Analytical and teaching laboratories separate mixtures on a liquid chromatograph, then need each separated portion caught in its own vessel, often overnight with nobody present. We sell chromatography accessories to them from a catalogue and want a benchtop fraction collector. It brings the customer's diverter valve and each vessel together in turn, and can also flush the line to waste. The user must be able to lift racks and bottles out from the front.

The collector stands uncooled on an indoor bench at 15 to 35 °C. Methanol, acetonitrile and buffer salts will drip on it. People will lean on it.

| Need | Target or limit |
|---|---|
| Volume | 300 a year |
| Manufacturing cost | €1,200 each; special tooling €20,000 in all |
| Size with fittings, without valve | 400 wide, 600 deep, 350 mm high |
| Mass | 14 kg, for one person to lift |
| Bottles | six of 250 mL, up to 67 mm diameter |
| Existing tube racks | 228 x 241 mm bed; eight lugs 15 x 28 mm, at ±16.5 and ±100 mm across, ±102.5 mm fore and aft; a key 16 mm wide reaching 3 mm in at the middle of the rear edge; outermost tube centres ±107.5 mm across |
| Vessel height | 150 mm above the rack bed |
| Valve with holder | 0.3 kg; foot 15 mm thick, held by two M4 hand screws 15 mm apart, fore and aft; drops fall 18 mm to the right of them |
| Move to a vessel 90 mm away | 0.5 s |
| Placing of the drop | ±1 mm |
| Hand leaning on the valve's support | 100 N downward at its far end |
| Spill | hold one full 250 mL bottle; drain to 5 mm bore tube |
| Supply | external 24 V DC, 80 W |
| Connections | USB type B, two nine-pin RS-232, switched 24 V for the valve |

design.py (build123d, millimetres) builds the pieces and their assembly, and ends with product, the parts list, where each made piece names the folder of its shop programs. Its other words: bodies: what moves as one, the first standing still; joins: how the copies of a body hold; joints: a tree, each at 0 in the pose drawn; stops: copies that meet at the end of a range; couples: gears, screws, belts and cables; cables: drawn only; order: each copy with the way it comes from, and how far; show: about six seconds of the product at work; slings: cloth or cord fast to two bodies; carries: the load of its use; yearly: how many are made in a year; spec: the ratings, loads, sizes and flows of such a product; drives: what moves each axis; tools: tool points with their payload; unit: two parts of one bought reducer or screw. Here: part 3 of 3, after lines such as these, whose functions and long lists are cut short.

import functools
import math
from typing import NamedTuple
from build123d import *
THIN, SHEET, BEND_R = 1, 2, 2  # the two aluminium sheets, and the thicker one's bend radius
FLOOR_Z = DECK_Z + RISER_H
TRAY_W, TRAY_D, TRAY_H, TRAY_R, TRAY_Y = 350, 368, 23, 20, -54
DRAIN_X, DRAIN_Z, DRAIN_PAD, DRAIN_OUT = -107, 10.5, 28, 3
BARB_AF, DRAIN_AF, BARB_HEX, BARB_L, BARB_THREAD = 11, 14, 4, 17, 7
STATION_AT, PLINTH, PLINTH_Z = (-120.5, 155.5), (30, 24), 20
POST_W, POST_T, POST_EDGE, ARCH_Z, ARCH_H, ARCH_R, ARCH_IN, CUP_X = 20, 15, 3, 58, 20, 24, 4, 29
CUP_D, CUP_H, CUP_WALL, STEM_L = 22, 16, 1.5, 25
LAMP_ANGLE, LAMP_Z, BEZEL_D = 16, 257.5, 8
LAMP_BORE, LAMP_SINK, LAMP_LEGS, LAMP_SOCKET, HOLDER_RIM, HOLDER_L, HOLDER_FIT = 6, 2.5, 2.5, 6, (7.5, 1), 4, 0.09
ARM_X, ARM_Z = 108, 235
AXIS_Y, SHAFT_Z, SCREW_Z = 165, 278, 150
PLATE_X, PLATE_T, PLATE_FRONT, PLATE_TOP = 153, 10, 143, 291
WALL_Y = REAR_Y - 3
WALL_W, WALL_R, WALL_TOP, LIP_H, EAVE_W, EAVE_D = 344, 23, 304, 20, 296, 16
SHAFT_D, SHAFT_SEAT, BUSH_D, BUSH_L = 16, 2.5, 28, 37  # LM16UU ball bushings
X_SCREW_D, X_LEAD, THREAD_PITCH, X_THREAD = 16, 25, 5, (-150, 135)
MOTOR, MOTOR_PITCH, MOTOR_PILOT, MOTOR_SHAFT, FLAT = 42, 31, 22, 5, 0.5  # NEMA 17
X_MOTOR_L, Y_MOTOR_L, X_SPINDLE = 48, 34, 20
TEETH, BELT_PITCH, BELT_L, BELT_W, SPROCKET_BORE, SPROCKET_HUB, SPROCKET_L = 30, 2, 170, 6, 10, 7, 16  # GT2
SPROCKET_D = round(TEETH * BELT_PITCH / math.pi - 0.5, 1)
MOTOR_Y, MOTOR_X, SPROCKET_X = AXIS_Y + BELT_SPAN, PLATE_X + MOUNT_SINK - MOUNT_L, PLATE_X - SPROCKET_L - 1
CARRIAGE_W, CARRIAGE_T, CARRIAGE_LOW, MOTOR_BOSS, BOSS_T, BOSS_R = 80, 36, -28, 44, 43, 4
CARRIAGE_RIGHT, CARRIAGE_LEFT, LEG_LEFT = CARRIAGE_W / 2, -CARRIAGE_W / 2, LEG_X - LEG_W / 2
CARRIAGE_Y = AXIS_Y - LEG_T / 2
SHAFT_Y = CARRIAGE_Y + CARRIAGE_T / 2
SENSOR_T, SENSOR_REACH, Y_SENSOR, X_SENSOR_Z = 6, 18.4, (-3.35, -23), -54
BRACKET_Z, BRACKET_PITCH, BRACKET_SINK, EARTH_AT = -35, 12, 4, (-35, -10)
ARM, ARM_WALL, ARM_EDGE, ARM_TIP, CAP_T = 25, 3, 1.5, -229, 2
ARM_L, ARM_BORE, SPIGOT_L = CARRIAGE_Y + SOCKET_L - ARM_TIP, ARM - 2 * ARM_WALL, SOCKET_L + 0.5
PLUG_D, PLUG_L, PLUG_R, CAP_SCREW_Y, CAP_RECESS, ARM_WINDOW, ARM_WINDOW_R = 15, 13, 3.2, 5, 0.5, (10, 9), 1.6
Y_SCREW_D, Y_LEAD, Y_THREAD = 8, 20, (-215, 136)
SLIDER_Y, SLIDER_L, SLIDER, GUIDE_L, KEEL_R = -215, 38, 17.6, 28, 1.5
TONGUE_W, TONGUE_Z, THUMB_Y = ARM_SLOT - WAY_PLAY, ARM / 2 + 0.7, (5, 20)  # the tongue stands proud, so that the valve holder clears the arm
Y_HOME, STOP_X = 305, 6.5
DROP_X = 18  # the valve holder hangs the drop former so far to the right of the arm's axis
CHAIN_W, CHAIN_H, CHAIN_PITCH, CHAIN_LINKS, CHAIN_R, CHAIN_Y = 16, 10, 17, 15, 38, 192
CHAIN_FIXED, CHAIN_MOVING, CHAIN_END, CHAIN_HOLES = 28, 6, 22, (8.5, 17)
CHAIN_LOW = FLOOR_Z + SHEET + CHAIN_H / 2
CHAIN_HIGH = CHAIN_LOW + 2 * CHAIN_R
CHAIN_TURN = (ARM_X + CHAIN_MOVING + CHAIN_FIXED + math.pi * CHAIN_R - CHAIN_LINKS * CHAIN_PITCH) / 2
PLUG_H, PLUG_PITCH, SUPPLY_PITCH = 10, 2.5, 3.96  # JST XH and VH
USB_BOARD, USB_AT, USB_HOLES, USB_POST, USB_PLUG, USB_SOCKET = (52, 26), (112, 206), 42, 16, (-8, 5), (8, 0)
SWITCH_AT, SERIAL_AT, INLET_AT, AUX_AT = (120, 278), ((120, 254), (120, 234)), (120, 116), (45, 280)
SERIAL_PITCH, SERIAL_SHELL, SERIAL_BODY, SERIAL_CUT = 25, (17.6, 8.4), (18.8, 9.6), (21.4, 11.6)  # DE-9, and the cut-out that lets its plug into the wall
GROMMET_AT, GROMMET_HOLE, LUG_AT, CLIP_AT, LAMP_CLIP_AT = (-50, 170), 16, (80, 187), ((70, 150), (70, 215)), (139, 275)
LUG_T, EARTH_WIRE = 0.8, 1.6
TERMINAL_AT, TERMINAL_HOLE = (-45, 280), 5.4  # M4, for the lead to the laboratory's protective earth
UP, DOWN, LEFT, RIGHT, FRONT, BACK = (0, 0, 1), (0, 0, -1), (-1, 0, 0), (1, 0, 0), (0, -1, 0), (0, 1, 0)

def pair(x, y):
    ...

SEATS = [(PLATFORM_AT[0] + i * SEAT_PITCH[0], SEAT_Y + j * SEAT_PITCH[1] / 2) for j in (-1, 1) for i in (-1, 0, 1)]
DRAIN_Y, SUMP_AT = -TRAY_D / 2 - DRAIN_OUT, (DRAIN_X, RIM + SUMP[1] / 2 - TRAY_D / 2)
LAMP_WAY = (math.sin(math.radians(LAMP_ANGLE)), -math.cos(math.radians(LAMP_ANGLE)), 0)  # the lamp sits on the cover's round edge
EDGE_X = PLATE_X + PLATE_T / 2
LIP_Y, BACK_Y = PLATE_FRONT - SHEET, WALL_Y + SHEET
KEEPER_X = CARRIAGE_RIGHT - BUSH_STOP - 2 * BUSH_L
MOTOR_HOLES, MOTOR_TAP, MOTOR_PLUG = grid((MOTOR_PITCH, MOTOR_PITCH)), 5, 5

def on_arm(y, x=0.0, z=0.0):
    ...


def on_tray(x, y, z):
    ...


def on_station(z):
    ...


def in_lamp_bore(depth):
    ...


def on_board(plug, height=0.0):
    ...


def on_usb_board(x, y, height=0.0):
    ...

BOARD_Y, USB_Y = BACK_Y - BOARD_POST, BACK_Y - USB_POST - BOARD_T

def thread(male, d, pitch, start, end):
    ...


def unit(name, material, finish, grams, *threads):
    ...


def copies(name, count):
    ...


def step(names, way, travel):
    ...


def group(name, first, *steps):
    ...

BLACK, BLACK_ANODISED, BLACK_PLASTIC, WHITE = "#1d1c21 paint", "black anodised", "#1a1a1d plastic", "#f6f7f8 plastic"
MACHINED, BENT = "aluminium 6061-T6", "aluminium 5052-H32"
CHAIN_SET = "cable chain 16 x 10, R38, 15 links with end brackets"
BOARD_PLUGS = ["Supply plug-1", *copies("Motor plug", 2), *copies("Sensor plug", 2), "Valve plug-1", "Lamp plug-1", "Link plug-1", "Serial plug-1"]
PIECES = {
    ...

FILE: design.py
    **{name: unit(f"timing pulley GT2, 30 teeth, bore {bore}, {flanges}", MACHINED, "aluminium", 10, thread(False, 3, 0.5, [SPROCKET_D / 2, 0, SPROCKET_HUB / 2], [bore / 2, 0, SPROCKET_HUB / 2]))
       for name, bore, flanges in (("Screw sprocket", SPROCKET_BORE, "two flanges"), ("Motor sprocket", MOTOR_SHAFT, "one flange, at the hub"))},
    "Belt": unit(f"timing belt GT2 {BELT_L} x {BELT_W}", "rubber CR", "black rubber", 2),
    "Ball bushing": unit("linear ball bushing LM16UU, stainless", "stainless steel 420", "steel", 69),
    "Home sensor": unit("slotted optical sensor 5 V, 3 mm gap, with lead", "PC", BLACK_PLASTIC, 2),
    "Cable chain": unit(CHAIN_SET, "PA6", BLACK_PLASTIC, 14),
    "Chain end": unit(CHAIN_SET, "PA6", BLACK_PLASTIC, 2),
    "Supply plug": unit("JST VH header with plug, 2 poles, 10 A", "PA6", WHITE, 1),
    **{f"{name} plug": unit(f"JST XH header with plug, {poles} poles, 3 A", "PA6", WHITE, 0.2 * poles) for name, poles in (("Motor", 4), ("Sensor", 3), ("Valve", 2), ("Lamp", 2), ("Link", 4), ("Serial", 6), ("Side", 4))},
    "USB socket": unit("USB type B socket, upright", "brass C260", "nickel", 4),
    "Earth lug": unit("crimp ring terminal M3", "copper", "zinc steel", 0.6),
    "Terminal nut": unit(f"clinch nut M4, for a hole of {TERMINAL_HOLE}", "steel C45", "zinc steel", 0.6, thread(False, 4, 0.7, [0, 0, -1.3], [0, 0, 2])),
    "Power switch": unit("snap-in rocker switch 21 x 15, 24 V 6 A, for capacitive loads", "PA6", BLACK_PLASTIC, 4),
    "Valve socket": unit("panel socket M12, 3 poles, 24 V 4 A", "brass C360", "nickel", 12, thread(True, 12, 1, [0, 0, 0], [0, 0, -10])),
    "Serial socket": unit("D-sub socket DE-9 with M3 nuts", "steel DC01", "nickel", 7, *[thread(False, 3, 0.5, [x, y, 0], [x, y, -4.5]) for x, y in pair(SERIAL_PITCH / 2, 0)]),
    "Jack screw": unit("D-sub jack screw M3x6", "brass C360", "nickel", 1, thread(True, 3, 0.5, [0, 0, 0], [0, 0, -6])),
    "Grommet": unit("rubber grommet for a 16 mm hole", "rubber EPDM", "black rubber", 1),
    "Cable clip": unit("self-adhesive cable clip 14 x 26", "PA6", BLACK_PLASTIC, 1),
}

BODIES = {
    "frame": ["Base-1"],
    "x screw": ["X screw-1", *copies("X bearing inner ring", 2), "Screw sprocket-1", "Sprocket set screw-1"],
    "x rotor": ["X rotor-1", "Motor sprocket-1", "Sprocket set screw-2"],
    "x carriage": [
        "X carriage-1", *copies("Ball bushing", 2), *copies("Bushing screw", 2), "X nut-1", "Nut collar-1", *copies("Collar screw", 4), "Y motor-1", *copies("Y motor screw", 2),
        *copies("Home sensor", 2), *copies("Sensor screw", 2), "Chain bracket-1", *copies("Bracket nut", 2), *copies("Bracket screw", 2), *copies("Chain bracket screw", 2),
        *copies("Chain bracket nut", 2), "Chain end-2", "Earth lug-2", "Earth screw-2", "Arm-1", "Arm gib-1", *copies("Arm set screw", 2), "Y stop screw-1",
        "End cap-1", "Cap screw-1", "Y bearing outer ring-1", "Y wave washer-1",
    ],
    "y screw": ["Y screw-1", "Y rotor-1", "Y bearing inner ring-1"],
    "y carriage": ["Y carriage-1", "Y nut-1", "Y flag-1", *copies("Y nut screw", 2), *copies("Carriage insert", 2), *copies("Thumbscrew", 2), *copies("Thumbscrew knob", 2)],
}

JOINS = [
    *[[pin, "Base-1", "press"] for pin in copies("Dowel", 2)],
    ["Tray-1", "Base-1", "rests"],
    *[[block, "Cover-1", "glue"] for block in copies("Cover block", 4)],
    # The knurled inserts are melted in with a hot tip
    *[[insert, block, "press"] for insert, block in zip(copies("Cover insert", 4), copies("Cover block", 4))],
    *[[insert, "Y carriage-1", "press"] for insert in copies("Carriage insert", 2)],
    ["Lamp bezel-1", "Cover-1", "glue"],
    ["Lamp lens-1", "Lamp bezel-1", "glue"],
    ["Lamp holder-1", "Right end plate-1", "press"],
    ["Lamp-1", "Lamp holder-1", "press"],
    ["Lamp socket-1", "Lamp-1", "press"],  # its sprung contacts grip the legs, and it pulls off by hand
    *[[post, "Chassis-1", "press"] for post in copies("Board standoff", 5) + copies("USB standoff", 2) + copies("Chain floor nut", 2) + ["Earth nut-1", "Terminal nut-1"]],
    *[[nut, "Chain bracket-1", "press"] for nut in copies("Bracket nut", 2) + copies("Chain bracket nut", 2)],
    # The headers are soldered; the plug that each is drawn with pulls out
    *[[plug, "Main board-1", "solder"] for plug in BOARD_PLUGS],
    *[[plug, "USB board-1", "solder"] for plug in ("Side plug-1", "USB socket-1")],
    ["Power switch-1", "Chassis-1", "snap"],
    ["Grommet-1", "Chassis-1", "snap"],
    *[[clip, "Chassis-1", "glue"] for clip in copies("Cable clip", 3)],
    *[[ring, "X screw-1", "press"] for ring in copies("X bearing inner ring", 2)],
    *[[knob, bolt, "press"] for knob, bolt in zip(copies("Thumbscrew knob", 2), copies("Thumbscrew", 2))],
]

# Set screws, the stop screw and the screws in the X carriage go in with threadlocker, which isn't listed
# The lead screws are turned into their nuts, whose threads aren't drawn
# The endless belt is hung on the screw's sprocket before the right plate goes on; the motor's sprocket then enters its loop from the left
ORDER = [
    group("main board", "Main board-1", step(BOARD_PLUGS, FRONT, 10)),
    group("usb board", "USB board-1", step(["Side plug-1", "USB socket-1"], BACK, 10)),
    group("chassis", "Chassis-1",
          step(copies("Board standoff", 5) + copies("USB standoff", 2), BACK, 25), step(["Earth nut-1", *copies("Chain floor nut", 2)], DOWN, 10), step("Grommet-1", UP, 10),
          step("Earth lug-1", UP, 10), step("Earth lug-3", UP, 10), step("Earth screw-1", UP, 12), step("Terminal nut-1", FRONT, 10), step("Terminal screw-1", BACK, 12), step(copies("Cable clip", 3), FRONT, 15),
          step("@main board", FRONT, 20), step(copies("Board screw", 5), FRONT, 25), step("@usb board", FRONT, 25), step(copies("USB screw", 2), FRONT, 12),
          step(["Power switch-1", "Power inlet-1", "Valve socket-1"], BACK, 25), step(["Inlet nut-1", "Socket nut-1"], FRONT, 20),
          step(copies("Serial socket", 2), FRONT, 15), step(copies("Jack screw", 4), BACK, 12),
          step("Cable block-1", BACK, 10), step(copies("Block screw", 2), FRONT, 12), step(copies("Cable screw", 2), BACK, 15)),
    group("y carriage", "Y carriage-1", step(copies("Carriage insert", 2), UP, 10), step("Y nut-1", BACK, 20), step("Y flag-1", BACK, 10), step(copies("Y nut screw", 2), BACK, 25)),
    group("cap", "End cap-1", step("Y wave washer-1", BACK, 10)),
    group("arm", "Arm-1", step("Y stop screw-1", DOWN, 10)),
    group("chain", "Chain bracket-1", step(copies("Bracket nut", 2), BACK, 10), step(copies("Chain bracket nut", 2), UP, 10),
          step(["Cable chain-1", *copies("Chain end", 2)], BACK, 25), step(copies("Chain bracket screw", 2), DOWN, 15)),
    group("x motor", ["X motor-1", "X rotor-1"], step("Motor mount-1", RIGHT, 25), step("Motor sprocket-1", RIGHT, 25), step("Sprocket set screw-2", FRONT, 25)),
    group("lamp", "Lamp holder-1", step("Lamp-1", BACK, 10), step("Lamp socket-1", BACK, 10)),
    group("left plate", "Left end plate-1", step("X wave washer-1", RIGHT, 12), step("X flag-1", RIGHT, 10), step(copies("X flag screw", 2), RIGHT, 10)),

    group("drive", "X carriage-1",
          step("Ball bushing-1", LEFT, 85), step("Ball bushing-2", LEFT, 45), step(copies("Bushing screw", 2), LEFT, 15),
          step("X nut-1", LEFT, 35), step("Nut collar-1", LEFT, 10), step(copies("Collar screw", 4), LEFT, 20),
          step(["Y motor-1", "Y rotor-1", "Y screw-1"], BACK, ARM_L + 10), step(copies("Y motor screw", 2), FRONT, 50), step("@chain", BACK, 10), step(copies("Bracket screw", 2), FRONT, 35),
          step("Home sensor-1", LEFT, 10), step("Sensor screw-1", LEFT, 15), step("Earth lug-2", FRONT, 10), step("Earth screw-2", FRONT, 10),
          step("Arm gib-1", FRONT, 40), step("@arm", FRONT, ARM_L), step(copies("Arm set screw", 2), DOWN, 15), step("Home sensor-2", DOWN, 12), step("Sensor screw-2", FRONT, 15),
          step("@y carriage", FRONT, 80), step(["Y bearing inner ring-1", "Y bearing outer ring-1"], FRONT, 20), step("@cap", FRONT, 20), step("Cap screw-1", DOWN, 12),
          step("X screw-1", RIGHT, 300), step("Screw sprocket-1", RIGHT, 30), step("Sprocket set screw-1", FRONT, 12), {"put": ["Belt-1"], "in_place": "wound"},
          step(["X bearing inner ring-1", "X bearing outer ring-1"], LEFT, 12), step(["X bearing inner ring-2", "X bearing outer ring-2"], RIGHT, 12),
          step("Guide shaft-1", RIGHT, 300), step("@left plate", LEFT, 15), step("Right end plate-1", RIGHT, 15), step("Shaft screw-1", LEFT, 20), step("Shaft screw-2", RIGHT, 20),
          {"put": ["@x motor"], "path": [[-SPROCKET_L, 0, 0], [0, 50, 0]]}, step(copies("X motor screw", 4), RIGHT, 35)),
    group("head", "@chassis",
          {"put": ["@drive"], "path": [[0, 0, LIP_H - 1], [0, -130, 0]]},
          step(copies("Wall screw", 4), BACK, 15),
          {"put": copies("Chain floor screw", 2), "path": [[0, 0, 28], [0, -70, 0]]},  # with the carriage pushed to the left, a driver reaches them from above
          step("@lamp", FRONT, 15)),  # its socket is first fed forward through the plate's bore
    group("cover", "Cover-1",
          step(copies("Cover block", 4), BACK, 25), step(copies("Cover insert", 4), BACK, 10), step("Lamp bezel-1", LAMP_WAY, 10), step("Lamp lens-1", LAMP_WAY, 10)),
    group("tray", "Tray-1",
          step("Drain barb-1", FRONT, 12), step("Station arch-1", UP, 10), step(copies("Station screw", 2), DOWN, 35),
          step("Station cup-1", UP, 35), step("Station stem-1", DOWN, 12), step("Hose barb-1", DOWN, 8)),
    *[group(f"thumbscrew {k}", f"Thumbscrew-{k}", step(f"Thumbscrew knob-{k}", UP, 10)) for k in (1, 2)],
    {"put": ["Base-1"]},
    step(copies("Dowel", 2) + copies("Tray locator", 2), UP, 15), step("Riser-1", UP, 15), step("@head", UP, 15),
    step(copies("Levelling screw", 2), DOWN, 35), step(copies("Head bolt", 4), DOWN, 100),
    step("Bottom plate-1", DOWN, 10), step(copies("Bottom screw", 4), DOWN, 12), step(copies("Foot", 4), DOWN, 10), step(copies("Foot screw", 4), DOWN, 30),
    step("Splash shield-1", FRONT, 15), step(copies("Shield screw", 4), FRONT, 12),
    step("@cover", FRONT, 490), step(copies("Cover screw", 4), BACK, 12), step("@tray", UP, 12),
    step("@thumbscrew 1", UP, 15), step("@thumbscrew 2", UP, 15),
]

X_LEFT, X_RIGHT = -PLATE_X - CARRIAGE_LEFT - ARM_X, PLATE_X - CARRIAGE_RIGHT - ARM_X
Y_FRONT = ARM_TIP + PLUG_L - SLIDER_Y
TOOL = (ARM_X + DROP_X, SLIDER_Y + sum(THUMB_Y) / 2, ARM_Z + TONGUE_Z)


def over(x, y, seconds):
    return {"move": {"x": x - TOOL[0], "y": TRAY_Y + y - TOOL[1]}, "seconds": seconds}


def run(body, d, *corners):
    """Points of a cable along straight runs between corners, which it rounds at 3.3 diameters."""
    spots = [Vector(c) for c in corners]
    ways = [(b - a).normalized() for a, b in zip(spots, spots[1:])]
    points = [(spots[0], ways[0])]
    for spot, before, after in zip(spots[1:], ways, ways[1:]):
        lead = 3.3 * d * math.tan(math.radians(before.get_angle(after) / 2))
        points += [(spot - before * lead, before), (spot + after * lead, after)]
    return [[body, [round(v, 2) for v in spot], [round(v, 3) for v in way]] for spot, way in [*points, (spots[-1], ways[-1])]]


def cable(d, colour, *corners):
    return {"d": d, "finish": f"{colour} rubber", "through": run("frame", d, *corners)}


def from_board(plug, y, across=0.0):
    x, top, z = on_board(plug, PLUG_H)
    return [(x + across, top, z), (x + across, y, z)]


def up_the_wall(plug, y, lane, top, across=0.0):
    """From a plug along the floor, and up through the clips."""
    start = from_board(plug, y, across)
    return [*start, (lane, y, start[0][2]), (lane, LOOM_Y, start[0][2]), (lane, LOOM_Y, top)]


def through_chain(d, colour, lane, before, after):
    """From the frame's corners, round the chain's loop, to corners on the carriage."""
    r = CHAIN_R - CHAIN_INSET
    loop = [["frame", [round(CHAIN_TURN - r * math.sin(t), 2), lane, round(CHAIN_LOW + CHAIN_R - r * math.cos(t), 2)], [round(-math.cos(t), 3), 0, round(math.sin(t), 3)]] for t in (k * math.pi / 4 for k in range(5))]
    moving = [(ARM_X + x, y, z) for x, y, z in [(CHAIN_MOVING, lane, HIGH_Z), *after]]
    return {"d": d, "finish": f"{colour} rubber", "through": run("frame", d, *before, (CHAIN_FIXED, lane, LOW_Z)) + loop + run("x carriage", d, *moving)}


def to_chain(plug, y, x, lane):
    start = from_board(plug, y)
    return [*start, (x, y, start[0][2]), (x, lane, LOW_Z)]


def to_lamp(colour, side):
    """One of the lamp's two wires: up and along the wall through three clips, into the right plate's window, and forward through its bore."""
    apart, turn, leg = 0.6 * side, PLATE_X - 3, LAMP_Z + side * LAMP_LEGS / 2
    start, lane, low, high = from_board("lamp", 224, side * PLUG_PITCH / 2), 64.6 + apart, 119 + apart, LAMP_CLIP_AT[1] - 8 + apart
    wall = [(start[0][0], 224, low), (lane, 224, low), (lane, LOOM_Y, low), (lane, LOOM_Y, high), (lane, 233, high), (85, 233, high), (100, LOOM_Y, high), (turn, LOOM_Y, high)]
    plate = [(turn, 225, high), (turn, 210, leg), (EDGE_X, 198, leg), (*in_lamp_bore(HOLDER_L + 0.5 + LAMP_SOCKET)[:2], leg)]
    return cable(1.1, colour, *start, *wall, *plate)


def from_earth(side, *corners):
    """One of the two wires that are crimped in the upper lug on the floor's earth screw."""
    x = LUG_AT[0] + side * EARTH_WIRE / 2
    return cable(EARTH_WIRE, "green", (x, LUG_AT[1] + 10.5, EARTH_Z), (x, LUG_AT[1] + 20, EARTH_Z), *corners)


LOOM_Y, CHAIN_INSET, CHAIN_OUT = WALL_Y - 4.8, 1.2, CHAIN_MOVING + 13
LOW_Z, HIGH_Z = CHAIN_LOW + CHAIN_INSET, CHAIN_HIGH - CHAIN_INSET
INLET_Y, SWITCH_Y, SERIAL_Y = BACK_Y - 13, BACK_Y - 17, WALL_Y - 9.3
X_PLUG = (MOTOR_X - X_MOTOR_L + 4.5, MOTOR_Y, SCREW_Z - MOTOR / 2 - MOTOR_PLUG)
Y_PLUG = (0, CARRIAGE_Y + BOSS_T + Y_MOTOR_L - 4.5, ARM_Z - MOTOR / 2 - MOTOR_PLUG)
SUPPLY_Z = on_board("supply")[2]
VALVE_LANE, EARTH_Y, EARTH_Z = 62, WALL_Y - 2.5, FLOOR_Z + SHEET + LUG_T + 1.5
SLEEVE_Z, EARTH_POLE_Z = INLET_AT[1] - 2.4, AUX_AT[1] + 2.5

# 24 V, 3.33 A from the desk supply: inlet, rocker switch (which cuts both drives), plug J1, slow-blow fuse 2 A in a holder, and a suppressor diode that blows it on a wrong supply
#   switching on charges 425 uF with 0.5 A2s at most, 6% of the 8.2 A2s that melt the fuse
#   X motor, 1.2 A a phase: driver U3, plug J2, grey lead along the floor
#   Y motor, 1.0 A a phase: driver U4, plug J3, grey lead through the chain
#   diverter valve, 0.25 A: switch Q1 with its flywheel diode, plug J6, lead to poles 1 and 2 of the valve socket
# 5 V, 0.5 A from converter U1: controller U2, RS-232 transceiver U5, the drivers' logic
#   X and Y home sensors, 20 mA each: inputs on plugs J4 and J5, white leads through the chain
#   lamp, 4 mA: plug J9; USB board: plug J7; both serial sockets: plug J8
# Earth: the terminal in the rear wall joins the chassis to the laboratory's protective earth, by a lead that isn't drawn
#   a green wire joins the desk supply's minus, from the inlet's sleeve, to the screw in the chassis's floor
#   a green strap through the chain earths the carriage and the arm
#   a green wire up the wall earths pole 3 of the valve socket, which drains the static of the steel drop former
CABLES = [
    cable(1.8, "red", (INLET_AT[0] + 1.5, INLET_Y, INLET_AT[1]), (INLET_AT[0] + 1.5, 226, INLET_AT[1]), (66.8, 226, INLET_AT[1] + 4), (66.8, LOOM_Y, INLET_AT[1] + 4), (66.8, LOOM_Y, SWITCH_AT[1]),
          (80, 221, SWITCH_AT[1]), (SWITCH_AT[0] + 3.5, 221, SWITCH_AT[1]), (SWITCH_AT[0] + 3.5, SWITCH_Y, SWITCH_AT[1])),
    cable(1.8, "yellow", *from_board("supply", 222), (30, 222, SUPPLY_Z), (68.9, LOOM_Y, SUPPLY_Z), (68.9, LOOM_Y, SWITCH_AT[1] - 1),
          (82, 225, SWITCH_AT[1] - 1), (SWITCH_AT[0] - 3.5, 225, SWITCH_AT[1] - 1), (SWITCH_AT[0] - 3.5, SWITCH_Y, SWITCH_AT[1] - 1)),
    cable(1.8, "black", *[(x, y, z - 3) for x, y, z in from_board("supply", 222)], (40, 222, SUPPLY_Z - 3), (40, 229, INLET_AT[1] - 3), (INLET_AT[0] - 1.5, 229, INLET_AT[1] - 1), (INLET_AT[0] - 1.5, INLET_Y, INLET_AT[1] - 1)),
    cable(3.5, "grey", *from_board("x motor", 217), (20, 217, on_board("x motor")[2]), (20, 234, 110), (X_PLUG[0], MOTOR_Y, 110), X_PLUG),
    through_chain(3.5, "grey", CHAIN_Y + 3.5, to_chain("y motor", 211, 68, CHAIN_Y + 3.5), [(CHAIN_OUT, CHAIN_Y + 3.5, HIGH_Z), (CHAIN_OUT, 216, HIGH_Z), (0, Y_PLUG[1], HIGH_Z), Y_PLUG]),
    through_chain(2, "white", CHAIN_Y - 0.3, to_chain("y home", 207, 58, CHAIN_Y - 0.3),
                  [(CHAIN_OUT + 3, CHAIN_Y - 0.3, HIGH_Z), (CHAIN_OUT + 3, 160, HIGH_Z), (14, 146.5, HIGH_Z + 10), (14, 146.5, ARM_Z + Y_SENSOR[1]), (Y_SENSOR[0] + 6, 146.5, ARM_Z + Y_SENSOR[1])]),
    through_chain(2, "white", CHAIN_Y - 2.6, to_chain("x home", 204, 61, CHAIN_Y - 2.6),
                  [(CHAIN_OUT, CHAIN_Y - 2.6, HIGH_Z), (CHAIN_OUT, 146, HIGH_Z), (LEG_LEFT - SENSOR_T / 2, 146, ARM_Z + X_SENSOR_Z), (LEG_LEFT - SENSOR_T / 2, AXIS_Y - 6, ARM_Z + X_SENSOR_Z)]),
    through_chain(EARTH_WIRE, "green", LUG_AT[1], [(LUG_AT[0] - 10.5, LUG_AT[1], 103.8), (63, LUG_AT[1], 103.8), (54, LUG_AT[1], LOW_Z)],
                  [(CHAIN_OUT - 3, LUG_AT[1], HIGH_Z), (CHAIN_OUT - 3, 148.5, HIGH_Z - 4), (EARTH_AT[0], 148.5, HIGH_Z - 4), (EARTH_AT[0], 148.5, ARM_Z + EARTH_AT[1] - 10.5)]),
    from_earth(1, (INLET_AT[0], 219, SLEEVE_Z), (INLET_AT[0], INLET_Y, SLEEVE_Z)),
    from_earth(-1, (VALVE_LANE, 230, EARTH_Z), (VALVE_LANE, EARTH_Y, EARTH_Z), (VALVE_LANE, EARTH_Y, EARTH_POLE_Z), (VALVE_LANE, 218, EARTH_POLE_Z),
               (AUX_AT[0], 218, EARTH_POLE_Z), (AUX_AT[0], BACK_Y - 14, EARTH_POLE_Z)),
    cable(2.5, "black", *up_the_wall("valve", 220, VALVE_LANE, AUX_AT[1]), (VALVE_LANE, 218, AUX_AT[1]), (AUX_AT[0], 218, AUX_AT[1]), (AUX_AT[0], BACK_Y - 14, AUX_AT[1])),
    cable(3, "black", *up_the_wall("usb", 216.5, 77.5, 180), (on_usb_board(*USB_PLUG)[0], USB_Y + 4.6, 180), on_usb_board(USB_PLUG[0], USB_PLUG[1] + 8, 3)),
    *[cable(2.5, "grey", *up_the_wall("serial", y, lane, z, across), (x - 20, SERIAL_Y, z), (x, SERIAL_Y, z)) for (x, z), y, lane, across in zip(SERIAL_AT, (213.5, 210.5), (71.5, 74.3), (3.75, -3.75))],
    *[to_lamp(colour, side) for colour, side in (("blue", 1), ("black", -1))],
]

product = {
    "name": "HPLC fraction collector",
    "yearly": 300,
    "pieces": PIECES,
    "bodies": BODIES,
    "joins": JOINS,
    "joints": [
        {"name": "x", "type": "slide", "on": "frame", "moves": "x carriage", "at": [ARM_X + KEEPER_X + BUSH_L, SHAFT_Y, SHAFT_Z], "axis": RIGHT, "range": [X_LEFT, X_RIGHT]},
        {"name": "x screw", "type": "hinge", "on": "frame", "moves": "x screw", "at": [0, AXIS_Y, SCREW_Z], "axis": RIGHT},
        {"name": "x rotor", "type": "hinge", "on": "frame", "moves": "x rotor", "at": [MOTOR_X, MOTOR_Y, SCREW_Z], "axis": RIGHT},
        {"name": "y", "type": "slide", "on": "x carriage", "moves": "y carriage", "at": on_arm(SLIDER_Y + SLIDER_L / 2), "axis": BACK, "range": [Y_FRONT, Y_HOME]},
        {"name": "y screw", "type": "hinge", "on": "x carriage", "moves": "y screw", "at": on_arm(CARRIAGE_Y), "axis": BACK},
    ],
    "stops": [
        {"joint": "x", "at": X_LEFT, "between": ["X carriage-1", "Left end plate-1"]},
        {"joint": "x", "at": X_RIGHT, "between": ["X carriage-1", "Right end plate-1"]},
        {"joint": "y", "at": Y_FRONT, "between": ["Y carriage-1", "End cap-1"]},
        {"joint": "y", "at": Y_HOME, "between": ["Y nut-1", "Y stop screw-1"]},
    ],
    "couples": [
        {"follows": "x screw", "drive": "x", "ratio": -360 / X_LEAD, "between": ["X screw-1", "X nut-1"], "unit": True},
        {"follows": "x rotor", "drive": "x screw", "between": ["Motor sprocket-1", "Screw sprocket-1"], "belt": "Belt-1"},
        {"follows": "y screw", "drive": "y", "ratio": -360 / Y_LEAD, "between": ["Y screw-1", "Y nut-1"], "unit": True},
    ],
    # Thrust = 2 pi x torque x efficiency / lead, with 0.7 for a screw and 0.95 for the belt
    # Rated: the 0.18 and 0.13 N m that the motors keep at top speed; peak: their holding torques
    "drives": [
        {"joint": "x", "by": ["X motor-1", "X rotor-1"], "rated": 30, "peak": 75, "speed": 370},
        {"joint": "y", "by": ["Y motor-1", "Y rotor-1"], "rated": 28, "peak": 57, "speed": 340},
    ],
    "tools": [{"on": "Y carriage-1", "at": TOOL, "payload_kg": 0.3}],
    "carries": [{"on": ["Tray-1"], "newtons": 25}],  # six full bottles
    "slings": [["Cable chain-1", "frame", "x carriage"]],
    "cables": CABLES,
    "order": ORDER,
    "show": [
        over(STATION_AT[0] + CUP_X, STATION_AT[1], 1.3),
        *[over(*SEATS[k], 0.6) for k in (3, 4, 5, 2, 1, 0)],
        {"move": {"x": 0, "y": 0}, "seconds": 1},
    ],
    "spec": {
        "grams": 11000, "volts": 24, "watts": 80,
        "loads": [{"on": "Arm-1", "newtons": 100, "way": DOWN, "at": on_arm(ARM_TIP + PLUG_L)}],  # a hand that leans on its tip
        "flows": [
            {"of": "water", "bar": 0, "in": on_tray(*SUMP_AT, DRAIN_Z), "out": on_tray(DRAIN_X, DRAIN_Y - BARB_HEX - BARB_L + 1, DRAIN_Z), "bore": 3},
            {"of": "water", "bar": 0, "in": on_station(ARCH_H + CUP_H - 2), "out": on_station(1 - STEM_L - BARB_HEX - BARB_L), "bore": 3},
        ],
    },
}
